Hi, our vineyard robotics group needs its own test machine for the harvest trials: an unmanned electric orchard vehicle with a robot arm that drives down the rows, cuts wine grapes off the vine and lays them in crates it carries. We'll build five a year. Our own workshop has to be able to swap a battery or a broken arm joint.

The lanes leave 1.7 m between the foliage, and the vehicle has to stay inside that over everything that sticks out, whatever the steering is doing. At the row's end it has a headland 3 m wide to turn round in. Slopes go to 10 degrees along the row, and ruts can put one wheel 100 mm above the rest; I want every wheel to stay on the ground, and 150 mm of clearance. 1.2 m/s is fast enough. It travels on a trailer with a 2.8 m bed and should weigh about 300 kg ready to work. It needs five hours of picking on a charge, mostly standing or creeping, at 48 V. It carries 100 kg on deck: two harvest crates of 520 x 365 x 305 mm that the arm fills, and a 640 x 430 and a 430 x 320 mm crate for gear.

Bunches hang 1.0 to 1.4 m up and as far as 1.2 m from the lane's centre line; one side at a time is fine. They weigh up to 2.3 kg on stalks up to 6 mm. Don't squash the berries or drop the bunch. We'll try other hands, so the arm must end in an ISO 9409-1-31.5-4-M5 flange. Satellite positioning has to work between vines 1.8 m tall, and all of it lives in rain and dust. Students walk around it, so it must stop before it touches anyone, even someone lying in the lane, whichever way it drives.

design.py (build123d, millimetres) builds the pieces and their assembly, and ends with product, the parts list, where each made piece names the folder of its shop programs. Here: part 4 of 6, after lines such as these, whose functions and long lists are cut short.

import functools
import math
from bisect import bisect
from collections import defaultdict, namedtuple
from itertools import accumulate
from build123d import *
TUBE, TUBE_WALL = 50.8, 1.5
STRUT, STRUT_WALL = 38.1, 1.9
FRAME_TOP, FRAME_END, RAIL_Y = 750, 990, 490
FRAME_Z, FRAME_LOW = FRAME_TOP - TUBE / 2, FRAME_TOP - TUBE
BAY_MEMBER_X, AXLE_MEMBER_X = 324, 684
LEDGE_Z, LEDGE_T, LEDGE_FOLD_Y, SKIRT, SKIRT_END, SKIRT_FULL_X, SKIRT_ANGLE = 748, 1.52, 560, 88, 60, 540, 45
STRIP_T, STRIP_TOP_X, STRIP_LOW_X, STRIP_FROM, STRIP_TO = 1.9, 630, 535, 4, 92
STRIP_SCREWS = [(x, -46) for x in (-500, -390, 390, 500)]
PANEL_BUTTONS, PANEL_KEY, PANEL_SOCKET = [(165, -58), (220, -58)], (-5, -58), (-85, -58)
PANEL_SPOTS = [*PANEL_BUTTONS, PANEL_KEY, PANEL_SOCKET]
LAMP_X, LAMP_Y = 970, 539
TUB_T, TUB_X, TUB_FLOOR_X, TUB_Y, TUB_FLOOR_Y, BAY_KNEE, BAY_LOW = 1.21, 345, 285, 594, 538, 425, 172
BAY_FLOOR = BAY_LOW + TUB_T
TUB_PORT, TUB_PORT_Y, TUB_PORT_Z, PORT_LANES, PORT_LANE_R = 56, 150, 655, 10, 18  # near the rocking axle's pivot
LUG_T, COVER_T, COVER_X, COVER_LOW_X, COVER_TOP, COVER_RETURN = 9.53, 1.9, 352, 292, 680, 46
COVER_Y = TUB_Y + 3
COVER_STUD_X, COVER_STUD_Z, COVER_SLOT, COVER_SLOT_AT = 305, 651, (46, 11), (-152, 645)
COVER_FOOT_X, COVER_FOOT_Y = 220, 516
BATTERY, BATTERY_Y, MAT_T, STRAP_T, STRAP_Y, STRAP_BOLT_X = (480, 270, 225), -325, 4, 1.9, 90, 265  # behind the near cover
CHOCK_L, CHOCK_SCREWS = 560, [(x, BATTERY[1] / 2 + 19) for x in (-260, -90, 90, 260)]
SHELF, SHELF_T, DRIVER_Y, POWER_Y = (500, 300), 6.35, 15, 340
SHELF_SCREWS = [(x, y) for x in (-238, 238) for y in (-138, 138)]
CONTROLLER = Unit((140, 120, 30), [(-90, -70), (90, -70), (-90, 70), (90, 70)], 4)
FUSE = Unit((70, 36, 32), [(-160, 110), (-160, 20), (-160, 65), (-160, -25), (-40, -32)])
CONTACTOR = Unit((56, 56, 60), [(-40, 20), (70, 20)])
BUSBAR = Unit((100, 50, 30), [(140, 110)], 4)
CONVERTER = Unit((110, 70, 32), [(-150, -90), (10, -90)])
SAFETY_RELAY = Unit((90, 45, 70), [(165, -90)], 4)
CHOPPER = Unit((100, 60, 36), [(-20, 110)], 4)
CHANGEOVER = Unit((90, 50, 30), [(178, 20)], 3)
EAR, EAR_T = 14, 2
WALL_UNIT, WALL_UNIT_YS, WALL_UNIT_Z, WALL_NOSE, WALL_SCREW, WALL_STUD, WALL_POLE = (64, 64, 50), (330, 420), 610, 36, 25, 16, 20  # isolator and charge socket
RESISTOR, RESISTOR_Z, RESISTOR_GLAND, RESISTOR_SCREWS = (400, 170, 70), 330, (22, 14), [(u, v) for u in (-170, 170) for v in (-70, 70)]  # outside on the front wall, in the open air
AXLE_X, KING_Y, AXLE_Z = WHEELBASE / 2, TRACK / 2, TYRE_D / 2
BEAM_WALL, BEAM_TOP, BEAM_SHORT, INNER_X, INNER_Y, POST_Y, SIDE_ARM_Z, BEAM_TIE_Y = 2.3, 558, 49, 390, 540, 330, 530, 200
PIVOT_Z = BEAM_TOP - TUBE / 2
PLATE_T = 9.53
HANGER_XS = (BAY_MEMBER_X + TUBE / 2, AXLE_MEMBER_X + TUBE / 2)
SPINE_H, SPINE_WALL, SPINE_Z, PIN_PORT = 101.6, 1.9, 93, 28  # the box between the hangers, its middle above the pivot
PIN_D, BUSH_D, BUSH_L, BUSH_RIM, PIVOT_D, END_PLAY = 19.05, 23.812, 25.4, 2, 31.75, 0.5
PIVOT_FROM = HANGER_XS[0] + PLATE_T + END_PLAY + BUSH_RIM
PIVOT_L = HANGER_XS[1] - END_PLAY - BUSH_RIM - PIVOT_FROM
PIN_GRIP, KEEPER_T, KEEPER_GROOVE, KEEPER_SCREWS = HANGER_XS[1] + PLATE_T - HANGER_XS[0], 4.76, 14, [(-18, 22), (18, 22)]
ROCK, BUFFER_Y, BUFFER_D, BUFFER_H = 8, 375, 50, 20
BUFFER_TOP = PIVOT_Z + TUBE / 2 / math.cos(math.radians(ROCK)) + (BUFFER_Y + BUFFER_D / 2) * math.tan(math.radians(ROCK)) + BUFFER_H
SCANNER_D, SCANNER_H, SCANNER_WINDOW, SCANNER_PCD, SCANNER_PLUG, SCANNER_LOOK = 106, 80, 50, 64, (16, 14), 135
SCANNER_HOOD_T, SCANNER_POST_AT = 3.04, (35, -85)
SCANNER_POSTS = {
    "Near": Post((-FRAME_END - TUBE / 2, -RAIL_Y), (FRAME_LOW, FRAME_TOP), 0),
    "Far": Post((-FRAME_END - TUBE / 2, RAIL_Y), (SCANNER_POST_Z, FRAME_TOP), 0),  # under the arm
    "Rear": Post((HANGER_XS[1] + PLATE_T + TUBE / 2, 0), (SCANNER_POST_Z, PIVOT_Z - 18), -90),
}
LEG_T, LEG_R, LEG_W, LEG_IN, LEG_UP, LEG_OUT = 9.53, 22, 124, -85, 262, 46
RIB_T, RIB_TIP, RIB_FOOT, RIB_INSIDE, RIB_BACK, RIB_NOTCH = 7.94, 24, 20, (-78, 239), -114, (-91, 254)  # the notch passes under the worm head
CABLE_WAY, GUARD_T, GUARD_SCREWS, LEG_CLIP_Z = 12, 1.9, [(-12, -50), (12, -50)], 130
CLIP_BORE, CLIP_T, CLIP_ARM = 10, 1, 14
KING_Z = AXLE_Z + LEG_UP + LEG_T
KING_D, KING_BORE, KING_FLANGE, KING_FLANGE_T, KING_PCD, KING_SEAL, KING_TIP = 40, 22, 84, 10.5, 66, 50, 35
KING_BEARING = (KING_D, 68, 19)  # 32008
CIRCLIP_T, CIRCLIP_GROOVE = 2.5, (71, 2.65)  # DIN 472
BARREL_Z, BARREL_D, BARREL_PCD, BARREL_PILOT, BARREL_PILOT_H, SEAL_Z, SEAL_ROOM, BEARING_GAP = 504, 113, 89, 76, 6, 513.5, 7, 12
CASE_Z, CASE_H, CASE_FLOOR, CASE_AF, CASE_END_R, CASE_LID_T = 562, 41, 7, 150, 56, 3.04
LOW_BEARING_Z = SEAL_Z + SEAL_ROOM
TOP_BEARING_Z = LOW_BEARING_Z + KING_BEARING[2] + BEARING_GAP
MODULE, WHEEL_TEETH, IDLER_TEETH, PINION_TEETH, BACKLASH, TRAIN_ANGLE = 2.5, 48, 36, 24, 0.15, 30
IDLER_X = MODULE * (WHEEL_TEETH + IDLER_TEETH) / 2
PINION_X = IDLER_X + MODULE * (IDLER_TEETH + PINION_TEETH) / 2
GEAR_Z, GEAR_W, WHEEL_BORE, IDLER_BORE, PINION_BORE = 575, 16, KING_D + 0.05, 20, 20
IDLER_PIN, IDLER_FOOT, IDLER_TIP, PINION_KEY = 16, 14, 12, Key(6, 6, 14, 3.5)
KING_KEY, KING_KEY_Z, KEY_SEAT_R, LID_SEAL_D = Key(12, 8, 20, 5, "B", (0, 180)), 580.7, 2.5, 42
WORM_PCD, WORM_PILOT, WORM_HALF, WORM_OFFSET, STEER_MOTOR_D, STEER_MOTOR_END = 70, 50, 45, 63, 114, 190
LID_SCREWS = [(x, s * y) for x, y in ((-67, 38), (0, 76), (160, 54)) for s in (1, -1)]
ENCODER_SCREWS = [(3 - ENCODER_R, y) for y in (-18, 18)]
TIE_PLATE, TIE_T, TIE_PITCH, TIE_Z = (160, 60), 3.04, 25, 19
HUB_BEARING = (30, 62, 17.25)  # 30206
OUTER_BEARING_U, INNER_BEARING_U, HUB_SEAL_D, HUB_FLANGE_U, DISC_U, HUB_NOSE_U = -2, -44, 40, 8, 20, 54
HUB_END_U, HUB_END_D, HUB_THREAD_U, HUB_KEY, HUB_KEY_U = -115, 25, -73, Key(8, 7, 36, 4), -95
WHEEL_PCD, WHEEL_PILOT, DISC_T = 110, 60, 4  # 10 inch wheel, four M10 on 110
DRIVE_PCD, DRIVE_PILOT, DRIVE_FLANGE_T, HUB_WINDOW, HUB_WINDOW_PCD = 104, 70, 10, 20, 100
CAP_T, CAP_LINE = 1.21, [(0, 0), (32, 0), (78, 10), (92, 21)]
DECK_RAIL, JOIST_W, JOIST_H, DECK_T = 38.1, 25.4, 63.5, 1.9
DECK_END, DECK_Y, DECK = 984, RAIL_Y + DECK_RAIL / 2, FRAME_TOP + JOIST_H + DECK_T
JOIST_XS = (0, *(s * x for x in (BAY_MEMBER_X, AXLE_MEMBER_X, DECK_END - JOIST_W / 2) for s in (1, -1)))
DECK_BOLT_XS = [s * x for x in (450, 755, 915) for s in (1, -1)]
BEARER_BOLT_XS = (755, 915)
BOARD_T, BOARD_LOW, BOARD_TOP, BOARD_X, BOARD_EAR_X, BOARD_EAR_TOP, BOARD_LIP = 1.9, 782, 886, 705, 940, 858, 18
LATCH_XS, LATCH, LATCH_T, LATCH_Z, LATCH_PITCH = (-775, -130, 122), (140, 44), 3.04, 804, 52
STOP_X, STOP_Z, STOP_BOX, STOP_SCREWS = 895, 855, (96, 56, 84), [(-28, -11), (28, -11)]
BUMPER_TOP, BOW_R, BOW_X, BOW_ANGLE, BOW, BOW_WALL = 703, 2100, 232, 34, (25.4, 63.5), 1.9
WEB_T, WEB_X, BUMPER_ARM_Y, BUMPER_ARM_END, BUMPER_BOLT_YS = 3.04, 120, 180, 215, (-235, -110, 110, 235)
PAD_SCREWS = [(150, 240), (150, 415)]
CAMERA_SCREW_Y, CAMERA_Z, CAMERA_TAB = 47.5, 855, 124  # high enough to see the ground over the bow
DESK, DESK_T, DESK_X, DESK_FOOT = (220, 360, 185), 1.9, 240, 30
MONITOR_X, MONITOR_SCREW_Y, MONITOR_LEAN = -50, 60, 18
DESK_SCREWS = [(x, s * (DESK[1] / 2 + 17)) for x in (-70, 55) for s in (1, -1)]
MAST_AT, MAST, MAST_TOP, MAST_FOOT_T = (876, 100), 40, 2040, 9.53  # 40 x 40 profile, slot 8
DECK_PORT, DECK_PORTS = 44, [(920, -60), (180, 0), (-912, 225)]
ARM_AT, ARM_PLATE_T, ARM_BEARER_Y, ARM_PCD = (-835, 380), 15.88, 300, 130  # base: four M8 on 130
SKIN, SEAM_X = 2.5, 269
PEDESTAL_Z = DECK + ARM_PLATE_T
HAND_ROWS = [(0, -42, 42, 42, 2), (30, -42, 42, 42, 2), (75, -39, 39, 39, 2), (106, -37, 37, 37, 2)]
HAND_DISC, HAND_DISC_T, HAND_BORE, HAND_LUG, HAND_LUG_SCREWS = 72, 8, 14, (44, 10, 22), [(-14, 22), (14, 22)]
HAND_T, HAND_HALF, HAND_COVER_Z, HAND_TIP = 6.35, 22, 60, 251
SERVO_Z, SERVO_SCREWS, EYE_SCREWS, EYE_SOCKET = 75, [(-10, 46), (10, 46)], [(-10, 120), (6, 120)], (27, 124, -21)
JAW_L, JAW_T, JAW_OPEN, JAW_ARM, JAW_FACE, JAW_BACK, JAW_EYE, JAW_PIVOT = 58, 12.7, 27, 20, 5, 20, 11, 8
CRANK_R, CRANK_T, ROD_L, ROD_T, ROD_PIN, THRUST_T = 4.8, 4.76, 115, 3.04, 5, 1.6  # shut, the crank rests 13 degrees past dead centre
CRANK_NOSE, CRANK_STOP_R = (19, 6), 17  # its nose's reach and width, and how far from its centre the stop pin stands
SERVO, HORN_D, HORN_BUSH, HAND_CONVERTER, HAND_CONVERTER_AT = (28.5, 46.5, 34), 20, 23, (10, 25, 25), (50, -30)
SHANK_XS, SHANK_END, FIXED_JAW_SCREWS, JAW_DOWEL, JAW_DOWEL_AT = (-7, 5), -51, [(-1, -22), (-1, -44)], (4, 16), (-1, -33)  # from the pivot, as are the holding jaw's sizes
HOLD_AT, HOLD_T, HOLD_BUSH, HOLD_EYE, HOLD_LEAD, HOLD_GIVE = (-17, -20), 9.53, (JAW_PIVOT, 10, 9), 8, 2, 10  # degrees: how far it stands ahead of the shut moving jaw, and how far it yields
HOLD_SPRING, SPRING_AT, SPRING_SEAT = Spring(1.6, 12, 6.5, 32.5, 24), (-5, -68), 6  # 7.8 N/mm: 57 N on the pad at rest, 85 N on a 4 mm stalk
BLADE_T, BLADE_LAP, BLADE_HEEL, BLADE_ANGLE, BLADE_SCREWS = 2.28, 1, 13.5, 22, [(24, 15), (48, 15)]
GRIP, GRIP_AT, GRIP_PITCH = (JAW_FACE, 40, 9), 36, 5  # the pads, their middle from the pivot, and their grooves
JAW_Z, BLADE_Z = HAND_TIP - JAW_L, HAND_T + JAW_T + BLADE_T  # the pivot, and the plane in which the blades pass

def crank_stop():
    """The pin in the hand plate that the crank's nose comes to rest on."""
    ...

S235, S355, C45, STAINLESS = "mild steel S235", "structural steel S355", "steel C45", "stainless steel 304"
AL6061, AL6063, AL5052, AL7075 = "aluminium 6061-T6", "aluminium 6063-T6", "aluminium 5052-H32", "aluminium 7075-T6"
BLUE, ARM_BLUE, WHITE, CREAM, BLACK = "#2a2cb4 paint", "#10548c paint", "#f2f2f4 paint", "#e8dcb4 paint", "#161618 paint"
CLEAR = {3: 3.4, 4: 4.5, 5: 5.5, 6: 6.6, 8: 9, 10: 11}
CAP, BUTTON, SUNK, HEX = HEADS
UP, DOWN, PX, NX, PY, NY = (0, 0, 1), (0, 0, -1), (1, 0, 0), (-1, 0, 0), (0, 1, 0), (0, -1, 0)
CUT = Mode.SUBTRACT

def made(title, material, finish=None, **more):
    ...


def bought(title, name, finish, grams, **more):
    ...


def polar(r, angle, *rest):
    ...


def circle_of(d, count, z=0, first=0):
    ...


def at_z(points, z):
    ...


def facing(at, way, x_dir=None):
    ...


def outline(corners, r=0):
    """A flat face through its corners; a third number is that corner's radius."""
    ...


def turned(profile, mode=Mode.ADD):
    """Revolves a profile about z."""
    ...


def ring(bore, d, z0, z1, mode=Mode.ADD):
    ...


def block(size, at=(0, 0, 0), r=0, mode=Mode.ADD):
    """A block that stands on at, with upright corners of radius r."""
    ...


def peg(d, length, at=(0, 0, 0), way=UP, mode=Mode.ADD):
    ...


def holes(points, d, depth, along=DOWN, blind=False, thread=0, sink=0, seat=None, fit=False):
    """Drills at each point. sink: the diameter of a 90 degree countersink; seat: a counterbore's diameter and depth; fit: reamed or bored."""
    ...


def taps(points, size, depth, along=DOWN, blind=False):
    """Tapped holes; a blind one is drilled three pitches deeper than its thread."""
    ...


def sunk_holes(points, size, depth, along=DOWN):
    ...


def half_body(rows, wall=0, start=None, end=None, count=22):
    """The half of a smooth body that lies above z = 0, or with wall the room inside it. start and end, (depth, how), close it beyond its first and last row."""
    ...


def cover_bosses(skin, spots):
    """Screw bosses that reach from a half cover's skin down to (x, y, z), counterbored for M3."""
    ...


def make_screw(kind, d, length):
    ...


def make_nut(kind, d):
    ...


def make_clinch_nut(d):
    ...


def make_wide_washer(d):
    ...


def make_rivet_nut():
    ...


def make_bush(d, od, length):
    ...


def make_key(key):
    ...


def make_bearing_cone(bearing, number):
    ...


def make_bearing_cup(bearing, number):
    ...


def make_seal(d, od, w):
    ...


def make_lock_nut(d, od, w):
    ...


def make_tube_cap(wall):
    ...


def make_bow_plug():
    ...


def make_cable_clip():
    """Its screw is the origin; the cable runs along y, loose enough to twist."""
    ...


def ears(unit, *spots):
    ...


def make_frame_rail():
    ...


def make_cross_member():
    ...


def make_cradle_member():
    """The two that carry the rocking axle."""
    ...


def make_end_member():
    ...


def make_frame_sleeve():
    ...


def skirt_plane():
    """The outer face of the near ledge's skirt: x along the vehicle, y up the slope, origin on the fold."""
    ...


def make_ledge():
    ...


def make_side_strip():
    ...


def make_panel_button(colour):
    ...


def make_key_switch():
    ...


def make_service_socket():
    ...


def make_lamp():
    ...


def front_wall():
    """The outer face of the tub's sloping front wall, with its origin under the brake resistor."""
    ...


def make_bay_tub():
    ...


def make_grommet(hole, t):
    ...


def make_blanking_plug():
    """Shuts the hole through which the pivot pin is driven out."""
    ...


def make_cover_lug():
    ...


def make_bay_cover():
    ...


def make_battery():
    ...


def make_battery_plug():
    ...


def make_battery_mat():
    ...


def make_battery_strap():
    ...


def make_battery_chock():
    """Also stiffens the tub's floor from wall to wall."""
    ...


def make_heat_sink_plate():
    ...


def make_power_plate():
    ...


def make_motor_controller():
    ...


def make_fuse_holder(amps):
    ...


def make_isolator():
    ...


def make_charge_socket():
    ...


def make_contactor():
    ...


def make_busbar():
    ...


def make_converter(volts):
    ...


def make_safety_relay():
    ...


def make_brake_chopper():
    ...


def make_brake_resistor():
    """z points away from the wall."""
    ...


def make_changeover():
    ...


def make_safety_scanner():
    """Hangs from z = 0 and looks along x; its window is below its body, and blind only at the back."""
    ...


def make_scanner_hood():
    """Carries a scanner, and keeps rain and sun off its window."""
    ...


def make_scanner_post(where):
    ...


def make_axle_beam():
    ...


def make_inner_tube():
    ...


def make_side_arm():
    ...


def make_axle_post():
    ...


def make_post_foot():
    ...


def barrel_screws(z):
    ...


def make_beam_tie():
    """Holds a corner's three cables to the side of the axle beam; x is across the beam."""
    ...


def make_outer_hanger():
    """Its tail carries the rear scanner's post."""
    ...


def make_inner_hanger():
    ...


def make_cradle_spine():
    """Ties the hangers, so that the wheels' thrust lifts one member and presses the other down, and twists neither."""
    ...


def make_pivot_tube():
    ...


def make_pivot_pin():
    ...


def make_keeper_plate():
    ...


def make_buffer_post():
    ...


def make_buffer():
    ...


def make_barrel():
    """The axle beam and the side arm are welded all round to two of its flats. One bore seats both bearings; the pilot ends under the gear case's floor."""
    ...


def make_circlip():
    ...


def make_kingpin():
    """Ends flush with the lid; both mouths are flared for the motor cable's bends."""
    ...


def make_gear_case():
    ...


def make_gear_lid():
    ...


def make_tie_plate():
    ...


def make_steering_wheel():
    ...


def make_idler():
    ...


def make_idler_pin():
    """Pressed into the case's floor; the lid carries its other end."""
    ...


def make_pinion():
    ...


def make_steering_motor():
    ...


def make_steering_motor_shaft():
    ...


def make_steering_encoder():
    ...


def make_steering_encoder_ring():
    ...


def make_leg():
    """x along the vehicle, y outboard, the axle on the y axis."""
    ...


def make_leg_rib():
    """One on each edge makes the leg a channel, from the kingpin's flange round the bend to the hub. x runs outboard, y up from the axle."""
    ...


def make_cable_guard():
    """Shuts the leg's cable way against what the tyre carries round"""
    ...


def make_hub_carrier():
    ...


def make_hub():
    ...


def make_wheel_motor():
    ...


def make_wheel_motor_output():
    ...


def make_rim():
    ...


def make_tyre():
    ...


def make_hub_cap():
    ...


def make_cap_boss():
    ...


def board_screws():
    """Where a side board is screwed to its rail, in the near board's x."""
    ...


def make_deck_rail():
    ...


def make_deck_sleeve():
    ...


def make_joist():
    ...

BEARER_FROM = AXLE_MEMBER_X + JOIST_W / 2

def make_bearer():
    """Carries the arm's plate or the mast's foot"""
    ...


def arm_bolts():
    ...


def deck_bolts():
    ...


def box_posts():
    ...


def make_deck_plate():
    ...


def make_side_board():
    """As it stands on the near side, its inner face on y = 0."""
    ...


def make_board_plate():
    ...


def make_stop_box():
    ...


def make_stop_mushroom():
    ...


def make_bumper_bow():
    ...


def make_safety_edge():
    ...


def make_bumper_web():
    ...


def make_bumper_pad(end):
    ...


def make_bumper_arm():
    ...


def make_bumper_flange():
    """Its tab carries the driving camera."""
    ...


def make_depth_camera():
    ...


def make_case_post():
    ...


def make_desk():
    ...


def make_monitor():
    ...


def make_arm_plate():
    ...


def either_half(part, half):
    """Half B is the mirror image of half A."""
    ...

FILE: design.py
@made("Hand plate", AL6061, BLACK)
def make_hand_plate():
    """y runs along the tool."""
    nose, cheek = JAW_Z - JAW_EYE, HOLD_AT[0] - HOLD_EYE - 1
    from_pivot = lambda *spots: [(x, JAW_Z + y, HAND_T) for x, y in spots]
    with BuildPart() as p:
        extrude(outline([(-HAND_HALF, 15), (HAND_HALF, 15), (HAND_HALF, 100), (12, 135), (SHANK_XS[1] + 2, nose), (cheek, nose), (cheek, 160), (-HAND_HALF, 140)], 3), HAND_T)
        holes([(0, SERVO_Z, HAND_T)], HORN_BUSH, HAND_T, fit=True)
        holes(at_z(HAND_LUG_SCREWS, HAND_T), CLEAR[5], HAND_T)
        sunk_holes(at_z(SERVO_SCREWS + EYE_SCREWS, HAND_T), 3, HAND_T)
        taps(from_pivot(*FIXED_JAW_SCREWS), 4, HAND_T)
        holes(from_pivot(JAW_DOWEL_AT), JAW_DOWEL[0], HAND_T, fit=True)
        holes([(*crank_stop(), HAND_T)], JAW_DOWEL[0], HAND_T, fit=True)
        taps(from_pivot(HOLD_AT), 6, HAND_T)
        for s in (1, -1):
            taps([(s * HAND_HALF, z, HAND_T / 2) for z in (HAND_COVER_Z - 24, HAND_COVER_Z + 32)], 3, 6, (-s, 0, 0), blind=True)
    return p.part


SERVO_UNIT = "sealed smart servo 24 V with CAN, 1.3 Nm, 3.9 Nm at stall, IP68"
ROD_Z = BLADE_Z - ROD_T - 0.1
HORN_Z = ROD_Z - 0.1 - CRANK_T


@bought("Hand servo", SERVO_UNIT, "black plastic", 76)
def make_hand_servo():
    with BuildPart() as p:
        block(SERVO, (0, SERVO_Z - 12, -SERVO[2]), r=3)
        peg(10.1, 6, (0, SERVO_Z, 0), DOWN, CUT)
        taps(at_z(SERVO_SCREWS, 0), 3, 7, blind=True)
    return p.part


@bought("Servo horn", SERVO_UNIT, "aluminium", 8)
def make_servo_horn():
    with BuildPart() as p:
        turned([(0, -6), (5, -6), (5, 0.3), (HORN_D / 2, 0.3), (HORN_D / 2, HORN_Z), (0, HORN_Z)])
        taps([(0, s * 6.5, HORN_Z) for s in (1, -1)], 3, 6.5, blind=True)
    return p.part


@bought("Hand converter", "potted DC-DC converter 48 V to 24 V, 40 W, with bus leads passed through", "black plastic", 18)
def make_hand_converter():
    with BuildPart() as p:
        block(HAND_CONVERTER, r=1)
    return p.part


@made("Crank", STAINLESS)
def make_crank():
    with BuildPart() as p:
        peg(24, CRANK_T)
        block((*CRANK_NOSE, CRANK_T), (CRANK_NOSE[0] / 2, 0, 0), r=1)
        sunk_holes([(0, s * 6.5, CRANK_T) for s in (1, -1)], 3, CRANK_T)
        taps([(CRANK_R, 0, CRANK_T)], 4, CRANK_T)
    return p.part


@made("Jaw rod", "phosphor bronze")
def make_jaw_rod():
    with BuildPart() as p:
        with BuildSketch():
            with Locations((ROD_L / 2, 0)):
                SlotCenterToCenter(ROD_L, 9)  # clears the fixed jaw's tail when the crank is past dead centre
        extrude(amount=ROD_T)
        holes([(0, 0, ROD_T), (ROD_L, 0, ROD_T)], ROD_PIN, ROD_T, fit=True)
    return p.part


def blade_screws(z):
    """From the pivot, with the jaws shut."""
    return [(v, u, z) for u, v in BLADE_SCREWS]


@made("Fixed jaw", AL7075)
def make_fixed_jaw():
    """Carries the blades' pivot, which is its origin. Its eye and its shank are the holding jaw's stops, and its tail seats the spring."""
    (left, right), (seat, y) = SHANK_XS, SPRING_AT
    with BuildPart() as p:
        extrude(outline([(seat, y - 8, 1), (seat + SPRING_SEAT, y - 8, 1), (seat + SPRING_SEAT, y + 8, 4), (right, SHANK_END, 4), (right, -16, 6), (JAW_EYE, -6, 8), (JAW_EYE, JAW_EYE, JAW_EYE - 1),
                         (-JAW_EYE, JAW_EYE, 5), (-JAW_EYE, -5, 2), (left, -13, 4), (left, SHANK_END - 2, 2), (seat, y + 10, 2)]), JAW_T)
        holes(at_z(FIXED_JAW_SCREWS, JAW_T), CLEAR[4], JAW_T)
        holes([(*JAW_DOWEL_AT, JAW_T)], JAW_DOWEL[0], JAW_T, fit=True)
        taps([(0, 0, JAW_T)], 6, JAW_T)
        taps([(seat, y, BUSH_RIM + HOLD_T / 2)], 5, SPRING_SEAT, PX)
    return p.part


def swung(angle, x, y, *radius):
    """A corner of the holding jaw at rest, from where it lies when the jaw has yielded by an angle."""
    q = Vector(HOLD_AT) + (Vector(x, y) - Vector(HOLD_AT)).rotate(Axis.Z, -angle)
    return (q.X, q.Y, *radius)


@made("Holding jaw", AL7075)
def make_holding_jaw():
    """A sprung lever under the fixed blade. The stalk presses it back before the edges meet, so it is clamped while it is cut and after. The blades' pivot is its origin."""
    (x, y), seat, tail = HOLD_AT, SPRING_AT[0] - HOLD_SPRING.fitted, SPRING_AT[1]
    finger = [swung(HOLD_LEAD, *q) for q in ((-JAW_FACE, BLADE_HEEL + 1, 1), (-JAW_FACE, JAW_L, 1), (-JAW_FACE - 8, JAW_L, 5))]
    heel = [swung(HOLD_GIVE, SHANK_XS[0], SHANK_END + along, 2) for along in (2, 12)]
    with BuildPart() as p:
        extrude(outline([(-JAW_EYE, -10, 6), (-JAW_EYE, BLADE_HEEL, 3), *finger, (x - HOLD_EYE, y + 10, 20), (x - HOLD_EYE, y - 10, 20), (seat - SPRING_SEAT, tail + 12, 10), (seat - SPRING_SEAT, tail - 8, 2),
                         (seat, tail - 8, 1), (seat, tail + 11, 3), *heel, (x + HOLD_EYE, y - 4, 10), (x + HOLD_EYE, y + 4, 6)]), HOLD_T)
        holes([(x, y, 0)], HOLD_BUSH[1], HOLD_T, UP, sink=HOLD_BUSH[1] + 0.6, fit=True)
        taps([(seat - SPRING_SEAT, tail, HOLD_T / 2)], 5, SPRING_SEAT, PX)
    return p.part


@made("Jaw spring", STAINLESS)
def make_jaw_spring():
    with BuildPart() as p:
        ring(HOLD_SPRING.outer - 2 * HOLD_SPRING.wire, HOLD_SPRING.outer, 0, HOLD_SPRING.fitted)
    return p.part


@made("Moving jaw", AL7075, "#d8c060 paint")
def make_moving_jaw():
    """Hangs under the moving blade and carries its pad. The pivot is its origin; drawn shut."""
    with BuildPart() as p:
        extrude(outline([(JAW_FACE, BLADE_HEEL + 1, 1), (JAW_BACK, BLADE_HEEL + 1, 3), (JAW_BACK, JAW_L, 5), (JAW_FACE, JAW_L, 1)]), JAW_T)
        taps(blade_screws(JAW_T), 3, 9, blind=True)
    return p.part


@bought("Thrust washer", "bronze thrust washer 8 x 20 x 1.6", "bronze", 3, material="phosphor bronze")
def make_thrust_washer():
    with BuildPart() as p:
        ring(JAW_PIVOT + 0.2, 20, 0, THRUST_T)
    return p.part


def blade(back, screws, size, *pins):
    """Its pivot is the origin, its edge lies along -x, its flat side on z = 0. The two blades' eyes lie on each other, so the edges cannot part or clash."""
    land = BLADE_T / math.tan(math.radians(BLADE_ANGLE)) - BLADE_LAP + 0.5
    extrude(outline([(-JAW_EYE, -JAW_EYE, JAW_EYE - 1), (-JAW_EYE, land, 1), (-BLADE_HEEL, land, 1), (-BLADE_HEEL, -BLADE_LAP), (-JAW_L, -BLADE_LAP), *back]), BLADE_T)
    for spot in at_z(screws, 0):
        peg(CLEAR[size], BLADE_T, spot, mode=CUT)
    for spot, d in (((0, 0), JAW_PIVOT), *pins):
        holes([(*spot, BLADE_T)], d, BLADE_T, fit=True)
    extrude(Plane.YZ.offset(0.5 - BLADE_HEEL) * Pos(-BLADE_LAP, 0) * outline([(0, 0), polar(10, BLADE_ANGLE), (0, 10)]), JAW_L, dir=NX, mode=CUT)


@made("Blade", "stainless steel 420", "steel")
def make_blade():
    with BuildPart() as p:
        blade([(-JAW_L, JAW_BACK, 5), (-12, JAW_BACK, 8), (-5, JAW_ARM + 5, 4), (6, JAW_ARM + 5, 5), (JAW_EYE, 4, 12), (JAW_EYE, -JAW_EYE, JAW_EYE - 1)], [(-u, v) for u, v in BLADE_SCREWS], 3, ((0, JAW_ARM), ROD_PIN))
    return p.part


@made("Fixed blade", "stainless steel 420", "steel")
def make_fixed_blade():
    """Its tang is screwed down on the fixed jaw's shank."""
    near, far = (-x for x in SHANK_XS)
    with BuildPart() as p:
        blade([(-JAW_L, 13, 6), (-12, 17, 20), (6, JAW_EYE, 8), (14, near, 6), (-SHANK_END, near, 2), (-SHANK_END, far, 2), (16, far, 6), (6, -JAW_EYE, 8)], [(-y, -x) for x, y in FIXED_JAW_SCREWS], 4)
    return p.part


@made("Jaw pad", "rubber EPDM", "black rubber")
def make_jaw_pad():
    """70 Shore A. The grooves in its +x face drain it, and keep a stalk from rolling out."""
    with BuildPart() as p:
        with BuildSketch():
            Rectangle(*GRIP[:2])
            with Locations((GRIP[0] / 2, 0)):
                with GridLocations(0, GRIP_PITCH, 1, GRIP[1] // GRIP_PITCH - 1):
                    Circle(1, mode=CUT)
        extrude(amount=GRIP[2])
    return p.part


@bought("Hand camera", "close-range depth camera 42 x 42 x 23, GMSL2 with 12 V over its coax, to 15 m, 3.5 W, FAKRA socket, IP65", "#a8acb4 paint", 60)
def make_hand_camera():
    with BuildPart() as p:
        extrude(Plane.XZ.offset(-EYE_SCREWS[0][1] - 15) * outline([(-21, 0), (21, 0), (21, -42), (-21, -42)], 6), 23)
        for x in (-9, 9):
            peg(10, 1, (x, EYE_SCREWS[0][1] + 15, -24), NY, CUT)
        peg(9, 7, EYE_SOCKET, NX)
        taps(at_z(EYE_SCREWS, 0), 3, 7, blind=True)
    return p.part


def hand_spots():
    return [(z, -HAND_LUG[1] / 2 - HAND_T / 2, HAND_HALF) for z in (HAND_COVER_Z - 24, HAND_COVER_Z + 32)]


@functools.cache
def hand_shell():
    with BuildPart() as p:
        add(half_body(HAND_ROWS, count=6))
        add(half_body(HAND_ROWS, SKIN, count=6), mode=CUT)
        cover_bosses(half_body(HAND_ROWS, SKIN / 2, count=6), hand_spots())
    return p.part


@made("Hand cover {0}", "PA12", CREAM)
def make_hand_cover(half):
    return either_half(hand_shell(), half)


# ======== Where each copy goes, on which body, and in which order ========

PLACES, PIECES, BODIES = defaultdict(list), {}, defaultdict(list, chassis=[])
JOINS, JOINTS, COUPLES, DRIVES, LOOPS, STOPS, FOLLOWERS, SPRINGS, CABLES, WHEELS, TOOLS = ([] for _ in range(11))
CORNERS = {"front near": (-1, -1), "front far": (-1, 1), "rear near": (1, -1), "rear far": (1, 1)}
HALF_TURNS = (Rot(0, 0, 0), Rot(0, 0, 180))


class Bench:
    """A frame to measure in, the body that is being built, and its list of steps. A way is the side that a copy comes from."""

    def __init__(self, frame, body, steps):
        self.frame, self.body, self.steps = frame, body, steps

    def at(self, place=Location(), body=None):
        return Bench(self.frame * place, body or self.body, self.steps)

    def aside(self):
        return Bench(self.frame, self.body, [])

    def point(self, p):
        return [round(v, 4) for v in (self.frame * Pos(p)).position]

    def way(self, v):
        return [round(c, 6) + 0.0 for c in (self.frame * Pos(v)).position - self.frame.position]

    def copy(self, part, place=Location(), body=None):
        PLACES[part.label].append(self.frame * (place if isinstance(place, Location) else Pos(place)))
        PIECES[part.label] = part
        name = f"{part.label}-{len(PLACES[part.label])}"
        BODIES[body or self.body].append(name)
        return name

    def step(self, names, way, travel=40):
        """way is a direction, a list of moves, or a word for what is formed in place."""
        how = {"in_place": way} if isinstance(way, str) else {"path": [self.way(move) for move in way]} if isinstance(way, list) else {"from": self.way(way), "travel": travel}
        self.steps.append({"put": list(names), **how})
        return names

    def put(self, part, *places, way=UP, travel=40, body=None, **joins):
        """Puts copies in one step; weld=..., press=... and the like name what each is joined to."""
        names = self.step([self.copy(part, place, body) for place in places or [Location()]], way, travel)
        for how, others in joins.items():
            JOINS.extend([name, other, how] for name in names for other in ([others] if isinstance(others, str) else others))
        return names[0] if len(names) == 1 else names

    def screws(self, kind, d, length, points, way=UP, deep=5, path=None):
        return self.put(make_screw(kind, d, length), *[facing(p, way) for p in points], way=path or way, travel=length + deep)

    def nuts(self, kind, d, points, way=DOWN, path=None):
        return self.put(make_nut(kind, d), *[facing(p, way) for p in points], way=path or way, travel=20)

    def mount(self, group, name, way, travel=120):
        self.steps.append({"group": name, "steps": group.steps})
        self.step([f"@{name}"], way, travel)

    def hinge(self, name, on, moves, at=(0, 0, 0), axis=UP, **more):
        JOINTS.append({"name": name, "type": "hinge", "on": on, "moves": moves, "at": self.point(at), "axis": self.way(axis), **more})


def along_x(at):
    return facing(at, PX, PY)


def along_y(at):
    return facing(at, PY, NX)


def build_axle(b, sx):
    """An axle's welded rectangle with its two steering heads."""
    g = b.at(HALF_TURNS[sx < 0])
    beam = g.put(make_axle_beam(), along_y((AXLE_X, BEAM_SHORT - KING_Y, PIVOT_Z)))
    arms, barrels = [], {}
    for y in (-KING_Y, KING_Y):
        barrel = barrels[y * sx > 0] = g.put(make_barrel(), (AXLE_X, y, BARREL_Z), way=(0, math.copysign(1, y), 0), weld=beam)
        arms.append(g.put(make_side_arm(), along_x((INNER_X + TUBE / 2, y, SIDE_ARM_Z)), way=NX, weld=barrel))
    inner = g.put(make_inner_tube(), along_y((INNER_X, -INNER_Y, PIVOT_Z)), way=NX, weld=arms)
    for tube, x, y in ((beam, AXLE_X, POST_Y), (inner, INNER_X, RAIL_Y)):
        g.put(make_frame_sleeve(), *[(x, s * y, BEAM_TOP - TUBE) for s in (1, -1)], way=DOWN, travel=60, weld=tube)
    if sx > 0:
        pivot = g.put(make_pivot_tube(), along_x((PIVOT_FROM, 0, PIVOT_Z)), way=PX, travel=PIVOT_L + 20, weld=[beam, inner])
        for x, way, inward in ((PIVOT_FROM, NX, PX), (PIVOT_FROM + PIVOT_L, PX, NX)):
            g.put(make_bush(PIN_D, BUSH_D, BUSH_L), facing((x, 0, PIVOT_Z), inward), way=way, press=pivot)
    for s in (1, -1):
        g.put(make_tube_cap(TUBE_WALL), facing((INNER_X, s * INNER_Y, PIVOT_Z), (0, s, 0), PX), way=(0, s, 0), press=inner)
    ties = g.step([g.copy(make_beam_tie(), facing((AXLE_X, 4.5 + s * BEAM_TIE_Y, PIVOT_Z), NY, PX)) for s in (1, -1)], "tied")
    JOINS.extend([tie, beam, "tie"] for tie in ties)
    for name in CORNERS:
        if CORNERS[name][0] == sx:
            fit_steering_head(b, name, barrels[CORNERS[name][1] > 0])
    return beam


def hood_frame(where):
    """A hood's z points into its post. The near one lies on top of its post, turned over; the others hang under theirs."""
    post = SCANNER_POSTS[where]
    end = Pos(*post.at, post.zs[1]) * Rot(180, 0, 0) if where == "Near" else Pos(*post.at, post.zs[0])
    return end * Rot(0, 0, post.turn) * Pos(-Vector(*SCANNER_POST_AT, SCANNER_HOOD_T))


def scanner_frame(where):
    look = hood_frame(where) * Rot(0, 0, SCANNER_LOOK)
    return look * Pos(0, 0, SCANNER_HOOD_T) * Rot(180, 0, 0) if where == "Near" else look


def fit_scanners(b):
    for where in SCANNER_POSTS:
        under = b.at(scanner_frame(where))
        under.put(make_safety_scanner(), way=DOWN, travel=30)
        under.screws(BUTTON, 5, 10, circle_of(SCANNER_PCD, 4, SCANNER_HOOD_T, 45))


def build_cradle(b):
    """A weldment of its own. Its two bores are reamed in line in one jig, each from its outer face, before it goes into the frame."""
    spine = b.put(make_cradle_spine(), along_x((HANGER_XS[0] + PLATE_T, 0, PIVOT_Z + SPINE_Z)))
    members = []
    for part, x, way in zip((make_inner_hanger(), make_outer_hanger()), HANGER_XS, (NX, PX)):
        hanger = b.put(part, along_x((x, 0, PIVOT_Z)), way=way, weld=spine)
        members.append(b.put(make_cradle_member(), along_y((x - TUBE / 2, TUBE / 2 - RAIL_Y, FRAME_Z)), way=NX, weld=hanger))
    return members, hanger


def fit_frame(b):
    half = RAIL_Y - TUBE / 2
    rails = b.put(make_frame_rail(), *[along_x((-FRAME_END, y, FRAME_Z)) for y in (-RAIL_Y, RAIL_Y)])
    ends = b.put(make_end_member(), *[along_y((s * (FRAME_END - TUBE / 2), -half, FRAME_Z)) for s in (-1, 1)], travel=60, weld=rails)
    for s, rail, end in zip((-1, 1), rails, ends):
        b.put(make_frame_sleeve(), *[(x, s * RAIL_Y, FRAME_LOW) for x in DECK_BOLT_XS], travel=60, weld=rail)
        b.put(make_frame_sleeve(), *[facing((s * FRAME_END, y, FRAME_Z), (-s, 0, 0)) for y in BUMPER_BOLT_YS], way=(s, 0, 0), travel=60, weld=end)
    members = b.put(make_cross_member(), *[along_y((x, -half, FRAME_Z)) for x in (-AXLE_MEMBER_X, -BAY_MEMBER_X)], travel=60, weld=rails)
    cradle = b.aside()
    carrying, hanger = build_cradle(cradle)
    b.mount(cradle, "axle cradle", DOWN, 80)
    JOINS.extend([tube, rail, "weld"] for tube in carrying for rail in rails)
    members = members + carrying
    ledges = []
    for turn, rail in zip(HALF_TURNS, rails):
        ledges.append(b.at(turn).put(make_ledge(), way=NY, weld=rail))
    tub = b.put(make_bay_tub(), way=DOWN, weld=members[1:3])
    for turn in HALF_TURNS:
        b.at(turn).put(make_cover_lug(), *[facing((s * COVER_STUD_X, LUG_T - COVER_Y, COVER_STUD_Z), NY, (s, 0, 0)) for s in (1, -1)], way=[(0, 0, -60), (0, -100, 0)], weld=tub)
    b.put(make_buffer_post(), *[(AXLE_X, y, BUFFER_TOP) for y in (-BUFFER_Y, BUFFER_Y)], way=DOWN, weld=members[3])
    posts = [(-AXLE_X, -POST_Y), (-AXLE_X, POST_Y), (-INNER_X, -RAIL_Y), (-INNER_X, RAIL_Y)]
    for spot, tube in zip(posts, (members[0], members[0], *rails)):
        post = b.put(make_axle_post(), (*spot, BEAM_TOP + PLATE_T), way=DOWN, weld=tube)
        b.put(make_post_foot(), (*spot, BEAM_TOP), way=DOWN, weld=post)
    scanner_posts = {}
    for (where, post), carrier in zip(SCANNER_POSTS.items(), (*rails, hanger)):
        scanner_posts[where] = b.put(make_scanner_post(where), (*post.at, post.zs[0]), way=PX if where == "Rear" else NX, weld=carrier)
        b.at(hood_frame(where)).put(make_scanner_hood(), way=DOWN, weld=scanner_posts[where])
    buffers = b.put(make_buffer(), *[(AXLE_X, y, BUFFER_TOP) for y in (-BUFFER_Y, BUFFER_Y)], way=DOWN)
    for y, rail in zip((-RAIL_Y, RAIL_Y), rails):
        b.put(make_tube_cap(TUBE_WALL), along_x((FRAME_END, y, FRAME_Z)), way=PX, press=rail)
    for where, post in SCANNER_POSTS.items():
        z, way = (post.zs[0], DOWN) if where == "Near" else (post.zs[1], UP)
        b.put(make_tube_cap(TUBE_WALL), facing((*post.at, z), way, PX), way=way, press=scanner_posts[where])

    front, rear = b.aside(), b.at(body="rear axle").aside()
    build_axle(front, -1)
    b.mount(front, "front axle", DOWN, 200)
    b.screws(HEX, 8, 60, at_z(posts, BEAM_TOP - TUBE), DOWN)
    rear_beam = build_axle(rear, 1)
    b.mount(rear, "rocking axle", DOWN, 200)
    b.put(make_pivot_pin(), along_x((HANGER_XS[0], 0, PIVOT_Z)), way=PX, travel=PIN_GRIP + 20)
    keeper = b.at(along_x((HANGER_XS[1] + PLATE_T, 0, PIVOT_Z)))
    keeper.put(make_keeper_plate(), way=PY)
    keeper.screws(CAP, 6, 12, at_z(KEEPER_SCREWS, KEEPER_T))
    b.hinge("axle rock", "chassis", "rear axle", (AXLE_X, 0, PIVOT_Z), PX, range=[-ROCK, ROCK], holds_by="load")  # the ground under the rear wheels sets it
    STOPS.extend({"joint": "axle rock", "at": angle, "between": [rear_beam, buffer]} for angle, buffer in zip((-ROCK, ROCK), buffers))

    for s in (1, -1):
        b.put(make_grommet(TUB_PORT, TUB_T), *[facing((s * TUB_X, y, TUB_PORT_Z), (-s, 0, 0)) for y in (-TUB_PORT_Y, TUB_PORT_Y)], way=(-s, 0, 0), snap=tub)
    b.put(make_blanking_plug(), facing((TUB_X, 0, PIVOT_Z), NX), way=NX, snap=tub)
    b.put(make_clinch_nut(6), *[(x, y, BAY_FLOOR) for x in (-COVER_FOOT_X, COVER_FOOT_X) for y in (-COVER_FOOT_Y, COVER_FOOT_Y)], press=tub)
    for turn, ledge in zip(HALF_TURNS, ledges):
        side = b.at(turn)
        skirt = side.at(Location(skirt_plane()))
        skirt.put(make_clinch_nut(4), *[facing(p, DOWN) for p in at_z(STRIP_SCREWS, -LEDGE_T)], way=DOWN, travel=10, press=ledge)
        skirt.put(make_side_strip())
        skirt.screws(BUTTON, 4, 6, at_z(STRIP_SCREWS, STRIP_T))
        for colour, spot in zip(("Red", "Green"), PANEL_BUTTONS):
            skirt.put(make_panel_button(colour), (*spot, STRIP_T))
        skirt.put(make_key_switch(), (*PANEL_KEY, STRIP_T))
        skirt.put(make_service_socket(), (*PANEL_SOCKET, STRIP_T))
        skirt.nuts("ISO4035", 12, at_z(PANEL_SPOTS, -LEDGE_T))
        side.put(make_lamp(), *[(s * LAMP_X, -LAMP_Y, LEDGE_Z) for s in (1, -1)])
        side.nuts("ISO4035", 8, [(s * LAMP_X, -LAMP_Y, LEDGE_Z - LEDGE_T) for s in (1, -1)])


def corner_frames(sx, sy):
    """The kingpin's frame on the floor, the gear train's, and the wheel's, whose z points outboard."""
    king = Pos(sx * AXLE_X, sy * KING_Y, 0)
    train = king * Rot(0, 0, math.degrees(math.atan2(-sy * math.sin(math.radians(TRAIN_ANGLE)), sx * math.cos(math.radians(TRAIN_ANGLE)))))
    return king, train, king * facing((0, 0, AXLE_Z), (0, sy, 0), PX)


def steering_motor_frame(sx, sy):
    """One gearmotor serves all four corners, turned round or over."""
    centre = (corner_frames(sx, sy)[1] * Pos(PINION_X, 0, CASE_Z - WORM_HALF)).position
    return facing(centre, (0, 0, -sx * sy), (sx, 0, 0))


def lid_clip(sx, sy):
    """On the lid, under the screw that lies toward the vehicle's middle: it leads the wheel's cable flat away from the kingpin."""
    spot = Vector(0, -sx * sy * LID_SCREWS[2][1], CASE_LID_T)
    aside = math.degrees(math.acos(CLIP_ARM / abs(spot.Y)))
    return Pos(spot) * Rot(0, 0, sx * sy * (90 - aside))

def fit_steering_head(b, name, barrel):
    sx, sy = CORNERS[name]
    axle, leg = b.body, f"{name} leg"
    king, train, _ = map(b.at, corner_frames(sx, sy))
    cup, cone = make_bearing_cup(KING_BEARING, 32008), make_bearing_cone(KING_BEARING, 32008)
    low = Pos(0, 0, LOW_BEARING_Z + KING_BEARING[2]) * Rot(180, 0, 0)
    king.put(make_circlip(), (0, 0, LOW_BEARING_Z + KING_BEARING[2]), way=DOWN, snap=barrel)
    king.put(make_circlip(), (0, 0, TOP_BEARING_Z - CIRCLIP_T), snap=barrel)
    king.step([king.copy(cup, low), king.copy(cone, low, leg)], DOWN)
    king.put(make_seal(KING_SEAL, KING_BEARING[1], SEAL_ROOM), (0, 0, SEAL_Z), way=DOWN, press=barrel)
    stem = king.at(body=leg).aside()
    channel = stem.at(Pos(0, 0, AXLE_Z) * HALF_TURNS[sy < 0])
    strip = channel.put(make_leg())
    for x, way in ((LEG_W / 2, PX), (-LEG_W / 2 - RIB_T, NX)):
        channel.put(make_leg_rib(), along_x((x, 0, 0)), way=way, weld=strip)
    stem.put(make_kingpin(), (0, 0, KING_Z))
    stem.screws(SUNK, 8, 20, circle_of(KING_PCD, 4, KING_Z - LEG_T, 45), DOWN)
    king.mount(stem, f"{name} stem", DOWN)
    king.step([king.copy(cup, (0, 0, TOP_BEARING_Z)), king.copy(cone, (0, 0, TOP_BEARING_Z), leg)], UP)
    for angle in KING_KEY.angles:
        king.at(Rot(0, 0, angle)).put(make_key(KING_KEY), (KING_D / 2 - KING_KEY.depth, 0, KING_KEY_Z), way=[(6, 0, 0), (0, 0, 60)], body=leg)
    case = train.put(make_gear_case(), (0, 0, CASE_Z))
    king.screws(BUTTON, 8, 20, barrel_screws(CASE_Z + CASE_FLOOR))
    motor = b.copy(make_steering_motor(), steering_motor_frame(sx, sy), axle)
    shaft = train.copy(make_steering_motor_shaft(), (PINION_X, 0, GEAR_Z), f"{name} pinion")
    train.step([motor, shaft], DOWN)
    drive = train.at(Pos(PINION_X, 0, 0))
    drive.screws(BUTTON, 6, 16, circle_of(WORM_PCD, 3, CASE_Z + CASE_FLOOR))
    big = king.put(make_steering_wheel(), (0, 0, GEAR_Z), body=leg)
    king.put(make_steering_encoder_ring(), (0, 0, GEAR_Z + GEAR_W), body=leg, glue=big)
    king.put(make_lock_nut(KING_D, 58, 9), (0, 0, GEAR_Z + GEAR_W), body=leg)
    pair = train.at(Pos(IDLER_X, 0, GEAR_Z), f"{name} idler").aside()
    idler = pair.put(make_idler(), Rot(0, 0, 180 / IDLER_TEETH))
    pair.put(make_bush(IDLER_PIN, IDLER_BORE, GEAR_W), (0, 0, -1), way=DOWN, press=idler)
    train.mount(pair, f"{name} idler gear", UP)
    train.put(make_idler_pin(), (IDLER_X, 0, CASE_Z), travel=50, press=case)
    drive = drive.at(body=f"{name} pinion")
    pinion = drive.put(make_pinion(), (0, 0, GEAR_Z))
    drive.put(make_wide_washer(8), (0, 0, GEAR_Z + GEAR_W + 1))
    drive.screws(BUTTON, 8, 16, [(0, 0, GEAR_Z + GEAR_W + 3)])
    lid = train.at(Pos(0, 0, CASE_Z + CASE_H))
    g = lid.aside()
    plate = g.put(make_gear_lid())
    g.put(make_clinch_nut(4), *[facing(p, DOWN) for p in at_z(ENCODER_SCREWS, 0)], way=DOWN, press=plate)
    g.put(make_seal(KING_TIP, LID_SEAL_D, 3), Pos(0, 0, CASE_LID_T) * Rot(180, 0, 0), press=plate)
    lid.mount(g, f"{name} gear lid", UP, 40)
    clip = lid_clip(sx, sy)
    lid.put(make_cable_clip(), clip)
    lid.screws(BUTTON, 4, 10, [(x, y, CASE_LID_T + CLIP_T * (math.dist((x, y), tuple(clip.position)[:2]) < 1)) for x, y in LID_SCREWS])
    lid.put(make_steering_encoder(), (0, 0, CASE_LID_T))
    lid.screws(BUTTON, 4, 8, at_z(ENCODER_SCREWS, CASE_LID_T + 3))
    tie = king.at(facing((0, sy * CASE_AF / 2, CASE_Z + TIE_Z), (0, sy, 0), PX))
    tie.put(make_tie_plate())
    tie.screws(BUTTON, 6, 10, [(s * TIE_PITCH, 0, TIE_T) for s in (1, -1)])
    king.hinge(f"{name} steer", axle, leg, (0, 0, TOP_BEARING_Z), range=[-90, 90])
    train.hinge(f"{name} idler", axle, f"{name} idler", (IDLER_X, 0, GEAR_Z + GEAR_W / 2))
    train.hinge(f"{name} pinion", axle, f"{name} pinion", (PINION_X, 0, CASE_Z - 8))
    COUPLES.append({"follows": f"{name} idler", "drive": f"{name} steer", "ratio": -WHEEL_TEETH / IDLER_TEETH, "between": [idler, big]})
    COUPLES.append({"follows": f"{name} pinion", "drive": f"{name} idler", "ratio": -IDLER_TEETH / PINION_TEETH, "between": [pinion, idler]})
    DRIVES.append({"joint": f"{name} steer", "by": [motor, shaft], "rated": 80, "peak": 160, "speed": 45, "brake": True})


def fit_wheel(b, name):
    sx, sy = CORNERS[name]
    leg, wheel = f"{name} leg", f"{name} wheel"
    king, _, end = (b.at(frame, leg) for frame in corner_frames(sx, sy))
    unit = end.aside()
    carrier = unit.put(make_hub_carrier())
    cup, cone = make_bearing_cup(HUB_BEARING, 30206), make_bearing_cone(HUB_BEARING, 30206)
    outer, inner = Pos(0, 0, OUTER_BEARING_U - HUB_BEARING[2]), Pos(0, 0, INNER_BEARING_U) * Rot(180, 0, 0)
    unit.step([unit.copy(cup, outer), unit.copy(cone, outer, wheel)], UP)
    unit.put(make_seal(HUB_SEAL_D, HUB_BEARING[1], 7), Pos(0, 0, HUB_FLANGE_U - 1) * Rot(180, 0, 0), press=carrier)
    unit.put(make_hub(), travel=120, body=wheel)
    unit.step([unit.copy(cup, inner), unit.copy(cone, inner, wheel)], DOWN)
    unit.put(make_lock_nut(HUB_BEARING[0], 45, 7), Pos(0, 0, INNER_BEARING_U - HUB_BEARING[2]) * Rot(180, 0, 0), way=DOWN, body=wheel)
    unit.put(make_key(HUB_KEY), (HUB_END_D / 2 - HUB_KEY.depth, 0, HUB_KEY_U), way=[(6, 0, 0), (0, 0, -60)], body=wheel)
    end.mount(unit, f"{name} hub", UP)
    gearmotor = end.step([end.copy(make_wheel_motor()), end.copy(make_wheel_motor_output(), body=wheel)], DOWN)
    end.screws(CAP, 8, 30, circle_of(DRIVE_PCD, 4, LEG_IN - LEG_T - DRIVE_FLANGE_T), DOWN, path=[(0, 0, -240), (sx * 600, 0, 0)])
    fork = king.at(Pos(0, 0, AXLE_Z) * HALF_TURNS[sy < 0])
    fork.put(make_cable_guard(), (0, 0, LEG_UP - GUARD_T), way=DOWN)
    fork.screws(BUTTON, 4, 8, at_z(GUARD_SCREWS, LEG_UP - GUARD_T), DOWN, path=[(0, 0, -60), (0, 300, 0)])
    fork.put(make_cable_clip(), facing((CLIP_ARM, LEG_IN - LEG_T, LEG_CLIP_Z), NY, NX), way=NY)
    fork.screws(BUTTON, 4, 8, [(CLIP_ARM, LEG_IN - LEG_T - CLIP_T, LEG_CLIP_Z)], NY, path=[(0, -30, 0), (sx * sy * 700, 0, 0)])
    end = end.at(body=wheel)
    rim, tyre = end.step([end.copy(make_rim()), end.copy(make_tyre(), Rot(0, 0, 0) if sy < 0 else Rot(180, 0, 0))], UP)
    end.screws(HEX, 10, 16, circle_of(WHEEL_PCD, 4, DISC_U + DISC_T))
    end.put(make_hub_cap(), Pos(0, 0, HUB_NOSE_U) * Rot(180, 0, 0))
    end.put(make_cap_boss(), (0, 0, HUB_NOSE_U + CAP_T))
    end.screws(BUTTON, 10, 20, [(0, 0, HUB_NOSE_U + CAP_T + 6)])
    king.hinge(f"{name} wheel", leg, wheel, (0, 0, AXLE_Z), NY)
    DRIVES.append({"joint": f"{name} wheel", "by": gearmotor, "rated": 85, "peak": 170, "speed": 360, "brake": True})
    WHEELS.append([f"{name} wheel", tyre])


def fit_units(b, z, *pairs):
    for unit, parts in pairs:
        for spot, part in zip(unit.spots, parts * len(unit.spots)):
            b.put(part, (*spot, z))
    b.screws(CAP, 4, 8, at_z([q for unit, _ in pairs for q in ears(unit)], z + EAR_T))


def fit_bay(b):
    floor = b.at(Pos(0, 0, BAY_FLOOR))
    floor.put(make_battery_mat(), (0, BATTERY_Y, 0), glue="Bay tub-1")
    for y, part in zip(WALL_UNIT_YS, (make_isolator(), make_charge_socket())):
        wall = b.at(facing((TUB_T - TUB_X, y, WALL_UNIT_Z), NX, PY))
        wall.put(part, way=[(0, 0, -60), (400, 0, 0)])
        wall.screws(BUTTON, 5, 8, [(s * WALL_SCREW, 0, TUB_T) for s in (1, -1)])
    wall = b.at(Location(front_wall()))
    wall.put(make_brake_resistor())
    wall.screws(BUTTON, 5, 8, at_z(RESISTOR_SCREWS, -TUB_T), DOWN)
    power, drivers = (floor.at(Pos(0, y, 0)).aside() for y in (POWER_Y, DRIVER_Y))
    drivers.put(make_heat_sink_plate())
    fit_units(drivers, SHELF_T, (CONTROLLER, [make_motor_controller()]))
    power.put(make_power_plate())
    fit_units(power, SHELF_T, (FUSE, [make_fuse_holder(amps) for amps in (100, 15, 2, 15, 5)]), (CONTACTOR, [make_contactor()]), (BUSBAR, [make_busbar()]), (CHOPPER, [make_brake_chopper()]),
              (CHANGEOVER, [make_changeover()]), (CONVERTER, [make_converter(24), make_converter(12)]), (SAFETY_RELAY, [make_safety_relay()]))
    for group, name, y in ((drivers, "driver plate", DRIVER_Y), (power, "power plate", POWER_Y)):
        floor.mount(group, name, [(0, 0, 20), (0, 900, 0)])
        floor.at(Pos(0, y, 0)).screws(BUTTON, 6, 8, at_z(SHELF_SCREWS, -TUB_T), DOWN)


def fit_battery(b):
    """Goes in from the near side of the finished vehicle, and comes out that way; its bolts are reached from below."""
    floor = b.at(Pos(0, BATTERY_Y, BAY_FLOOR))
    sideways = lambda lift: [(0, 0, lift), (0, -500, 0)]

    def clamp(part, place, spots, lift):
        g = floor.at(place).aside()
        sheet = g.put(part)
        g.put(make_clinch_nut(6), *at_z(spots, STRAP_T), press=sheet)
        floor.mount(g, sheet.lower(), sideways(lift))
        floor.at(place).screws(BUTTON, 6, 10, at_z(spots, -TUB_T), DOWN)

    clamp(make_battery_chock(), HALF_TURNS[0], CHOCK_SCREWS, 10)
    battery = floor.put(make_battery(), (0, 0, MAT_T), way=sideways(2))
    for y in (STRAP_Y, -STRAP_Y):
        clamp(make_battery_strap(), Pos(0, y, 0), [(s * STRAP_BOLT_X, 0) for s in (1, -1)], 45)
    clamp(make_battery_chock(), HALF_TURNS[1], CHOCK_SCREWS, 10)
    floor.put(make_battery_plug(), (0, 0, MAT_T + BATTERY[2] - 10), way=sideways(20), press=battery)


def fit_covers(b):
    for turn in HALF_TURNS:
        side = b.at(turn)
        side.put(make_bay_cover(), way=NY)
        side.put(make_wide_washer(8), *[facing((s * COVER_STUD_X, -COVER_Y - COVER_T, COVER_STUD_Z), NY) for s in (1, -1)], way=NY)
        side.screws(BUTTON, 8, 12, [(s * COVER_STUD_X, -COVER_Y - COVER_T - 2, COVER_STUD_Z) for s in (1, -1)], NY)
        side.screws(BUTTON, 6, 10, [(s * COVER_FOOT_X, -COVER_FOOT_Y, BAY_LOW - COVER_T) for s in (1, -1)], DOWN)


def fit_bumpers(b):
    for turn, name in zip(HALF_TURNS, ("Rear", "Front")):
        end = b.at(turn * Pos(FRAME_END, 0, 0))
        g = end.aside()
        bow = g.put(make_bumper_bow(), (BOW_X - BOW_R, 0, BUMPER_TOP))
        web = g.put(make_bumper_web(), (0, 0, BUMPER_TOP), weld=bow)
        arms = g.put(make_bumper_arm(), *[along_x((PLATE_T, y, BUMPER_TOP + WEB_T + STRUT / 2)) for y in (-BUMPER_ARM_Y, BUMPER_ARM_Y)], weld=web)
        flange = g.at(along_x((0, 0, FRAME_Z)))
        flange.put(make_bumper_flange(), way=DOWN, weld=arms)
        flange.put(make_depth_camera(), (0, CAMERA_Z - FRAME_Z, PLATE_T))
        flange.screws(SUNK, 4, 16, [(s * CAMERA_SCREW_Y, CAMERA_Z - FRAME_Z, 0) for s in (1, -1)], DOWN)
        pad_screws = [(x, s * y) for x, y in PAD_SCREWS for s in (1, -1)]
        g.put(make_clinch_nut(5), *[facing(p, DOWN) for p in at_z(pad_screws, BUMPER_TOP)], way=DOWN, press=web)
        g.put(make_bumper_pad(name), (0, 0, BUMPER_TOP + WEB_T), Pos(0, 0, BUMPER_TOP + WEB_T + STRIP_T) * Rot(180, 0, 0))
        g.screws(BUTTON, 5, 8, at_z(pad_screws, BUMPER_TOP + WEB_T + STRIP_T))
        g.put(make_safety_edge(), (BOW_X - BOW_R, 0, BUMPER_TOP), way=PX, glue=bow)
        for s in (1, -1):
            tip = g.at(Pos(BOW_X - BOW_R, 0, BUMPER_TOP) * Rot(0, 0, s * BOW_ANGLE / 2) * facing((BOW_R, 0, -BOW[1] / 2), (0, s, 0), PX))
            tip.put(make_bow_plug(), press=bow)
        end.mount(g, f"{name.lower()} bumper", PX)
        end.screws(HEX, 8, 60, [(-TUBE, y, FRAME_Z) for y in BUMPER_BOLT_YS], NX)


def fit_deck(b):
    g, z, half = b.aside(), FRAME_TOP + JOIST_H / 2, RAIL_Y - DECK_RAIL / 2
    rails = g.put(make_deck_rail(), *[turn * along_x((-DECK_END, -RAIL_Y, z)) for turn in HALF_TURNS])
    joists = dict(zip(JOIST_XS, g.put(make_joist(), *[along_y((x, -half, z)) for x in JOIST_XS], weld=rails)))
    for s, turn, rail, y in zip((1, -1), HALF_TURNS, rails, (MAST_AT[1], -ARM_BEARER_Y)):
        half_deck = g.at(turn)
        bearer = half_deck.put(make_bearer(), along_x((BEARER_FROM, y, z)), weld=[joists[s * AXLE_MEMBER_X], joists[s * (DECK_END - JOIST_W / 2)]])
        half_deck.put(make_deck_sleeve(), *[(x, y, FRAME_TOP) for x in BEARER_BOLT_XS], travel=70, weld=bearer)
        half_deck.put(make_deck_sleeve(), *[(x, -RAIL_Y, FRAME_TOP) for x in DECK_BOLT_XS], travel=70, weld=rail)
    for turn, rail in zip(HALF_TURNS, rails):
        g.at(turn).put(make_rivet_nut(), *[facing((x, -DECK_Y, LATCH_Z), NY) for xs in board_screws() for x in xs], way=NY, crimp=rail)  # upset behind the wall
    plate = g.aside()
    sheet = plate.put(make_deck_plate(), (0, 0, DECK - DECK_T))
    plate.put(make_grommet(DECK_PORT, DECK_T), *at_z([ARM_AT, *DECK_PORTS], DECK - DECK_T), snap=sheet)
    g.mount(plate, "deck plate", UP)
    g.put(make_case_post(), *at_z(box_posts(), DECK))
    g.screws(BUTTON, 6, 12, at_z(box_posts(), DECK - DECK_T), DOWN)
    desk = g.at(Pos(DESK_X, 0, DECK)).aside()
    desk.put(make_desk())
    desk.put(make_monitor(), (MONITOR_X, 0, DESK[2]))
    desk.screws(BUTTON, 5, 10, [(MONITOR_X, s * MONITOR_SCREW_Y, DESK[2] - DESK_T) for s in (1, -1)], DOWN)
    g.mount(desk, "desk", UP)
    g.screws(BUTTON, 6, 12, [(DESK_X + x, y, DECK + DESK_T) for x, y in DESK_SCREWS])
    g.nuts("ISO10511", 6, [(DESK_X + x, y, DECK - DECK_T) for x, y in DESK_SCREWS])
    b.mount(g, "deck", UP)
    b.screws(HEX, 8, 130, at_z(deck_bolts(), DECK))
    b.put(make_arm_plate(), (*ARM_AT, DECK))
    b.screws(HEX, 8, 150, [(x, y, PEDESTAL_Z) for x, y in arm_bolts() if y == RAIL_Y])
    b.screws(HEX, 8, 90, [(x, y, PEDESTAL_Z) for x, y in arm_bolts() if y != RAIL_Y])
    for s in (1, -1):
        b.nuts("ISO10511", 8, [(x, s * RAIL_Y, FRAME_LOW) for x in DECK_BOLT_XS], path=[(0, 0, -35), (0, s * 200, 0)])
    b.nuts("ISO10511", 8, [(-x, ARM_BEARER_Y, FRAME_TOP) for x in BEARER_BOLT_XS], path=[(0, 0, -100), (0, 400, 0)])
    for turn, name in zip(HALF_TURNS, ("near board", "far board")):
        side = b.at(turn * Pos(0, -DECK_Y, 0))
        g = side.aside()
        g.put(make_side_board())
        for s in (1, -1):
            box = g.at(facing((s * STOP_X, -BOARD_T, STOP_Z), NY, PX))
            box.step([box.copy(make_stop_box()), box.copy(make_stop_mushroom(), (0, 0, STOP_BOX[1]))], UP)
            box.screws(BUTTON, 5, 10, at_z(STOP_SCREWS, -BOARD_T), DOWN)
        side.mount(g, name, NY)
        side.screws(BUTTON, 5, 12, [(x, -BOARD_T, LATCH_Z) for x in board_screws()[1]], NY)
        side.put(make_board_plate(), *[facing((x, -BOARD_T, LATCH_Z), NY, PX) for x in LATCH_XS], way=NY)
        side.screws(BUTTON, 5, 16, [(x, -BOARD_T - LATCH_T, LATCH_Z) for x in board_screws()[0]], NY)
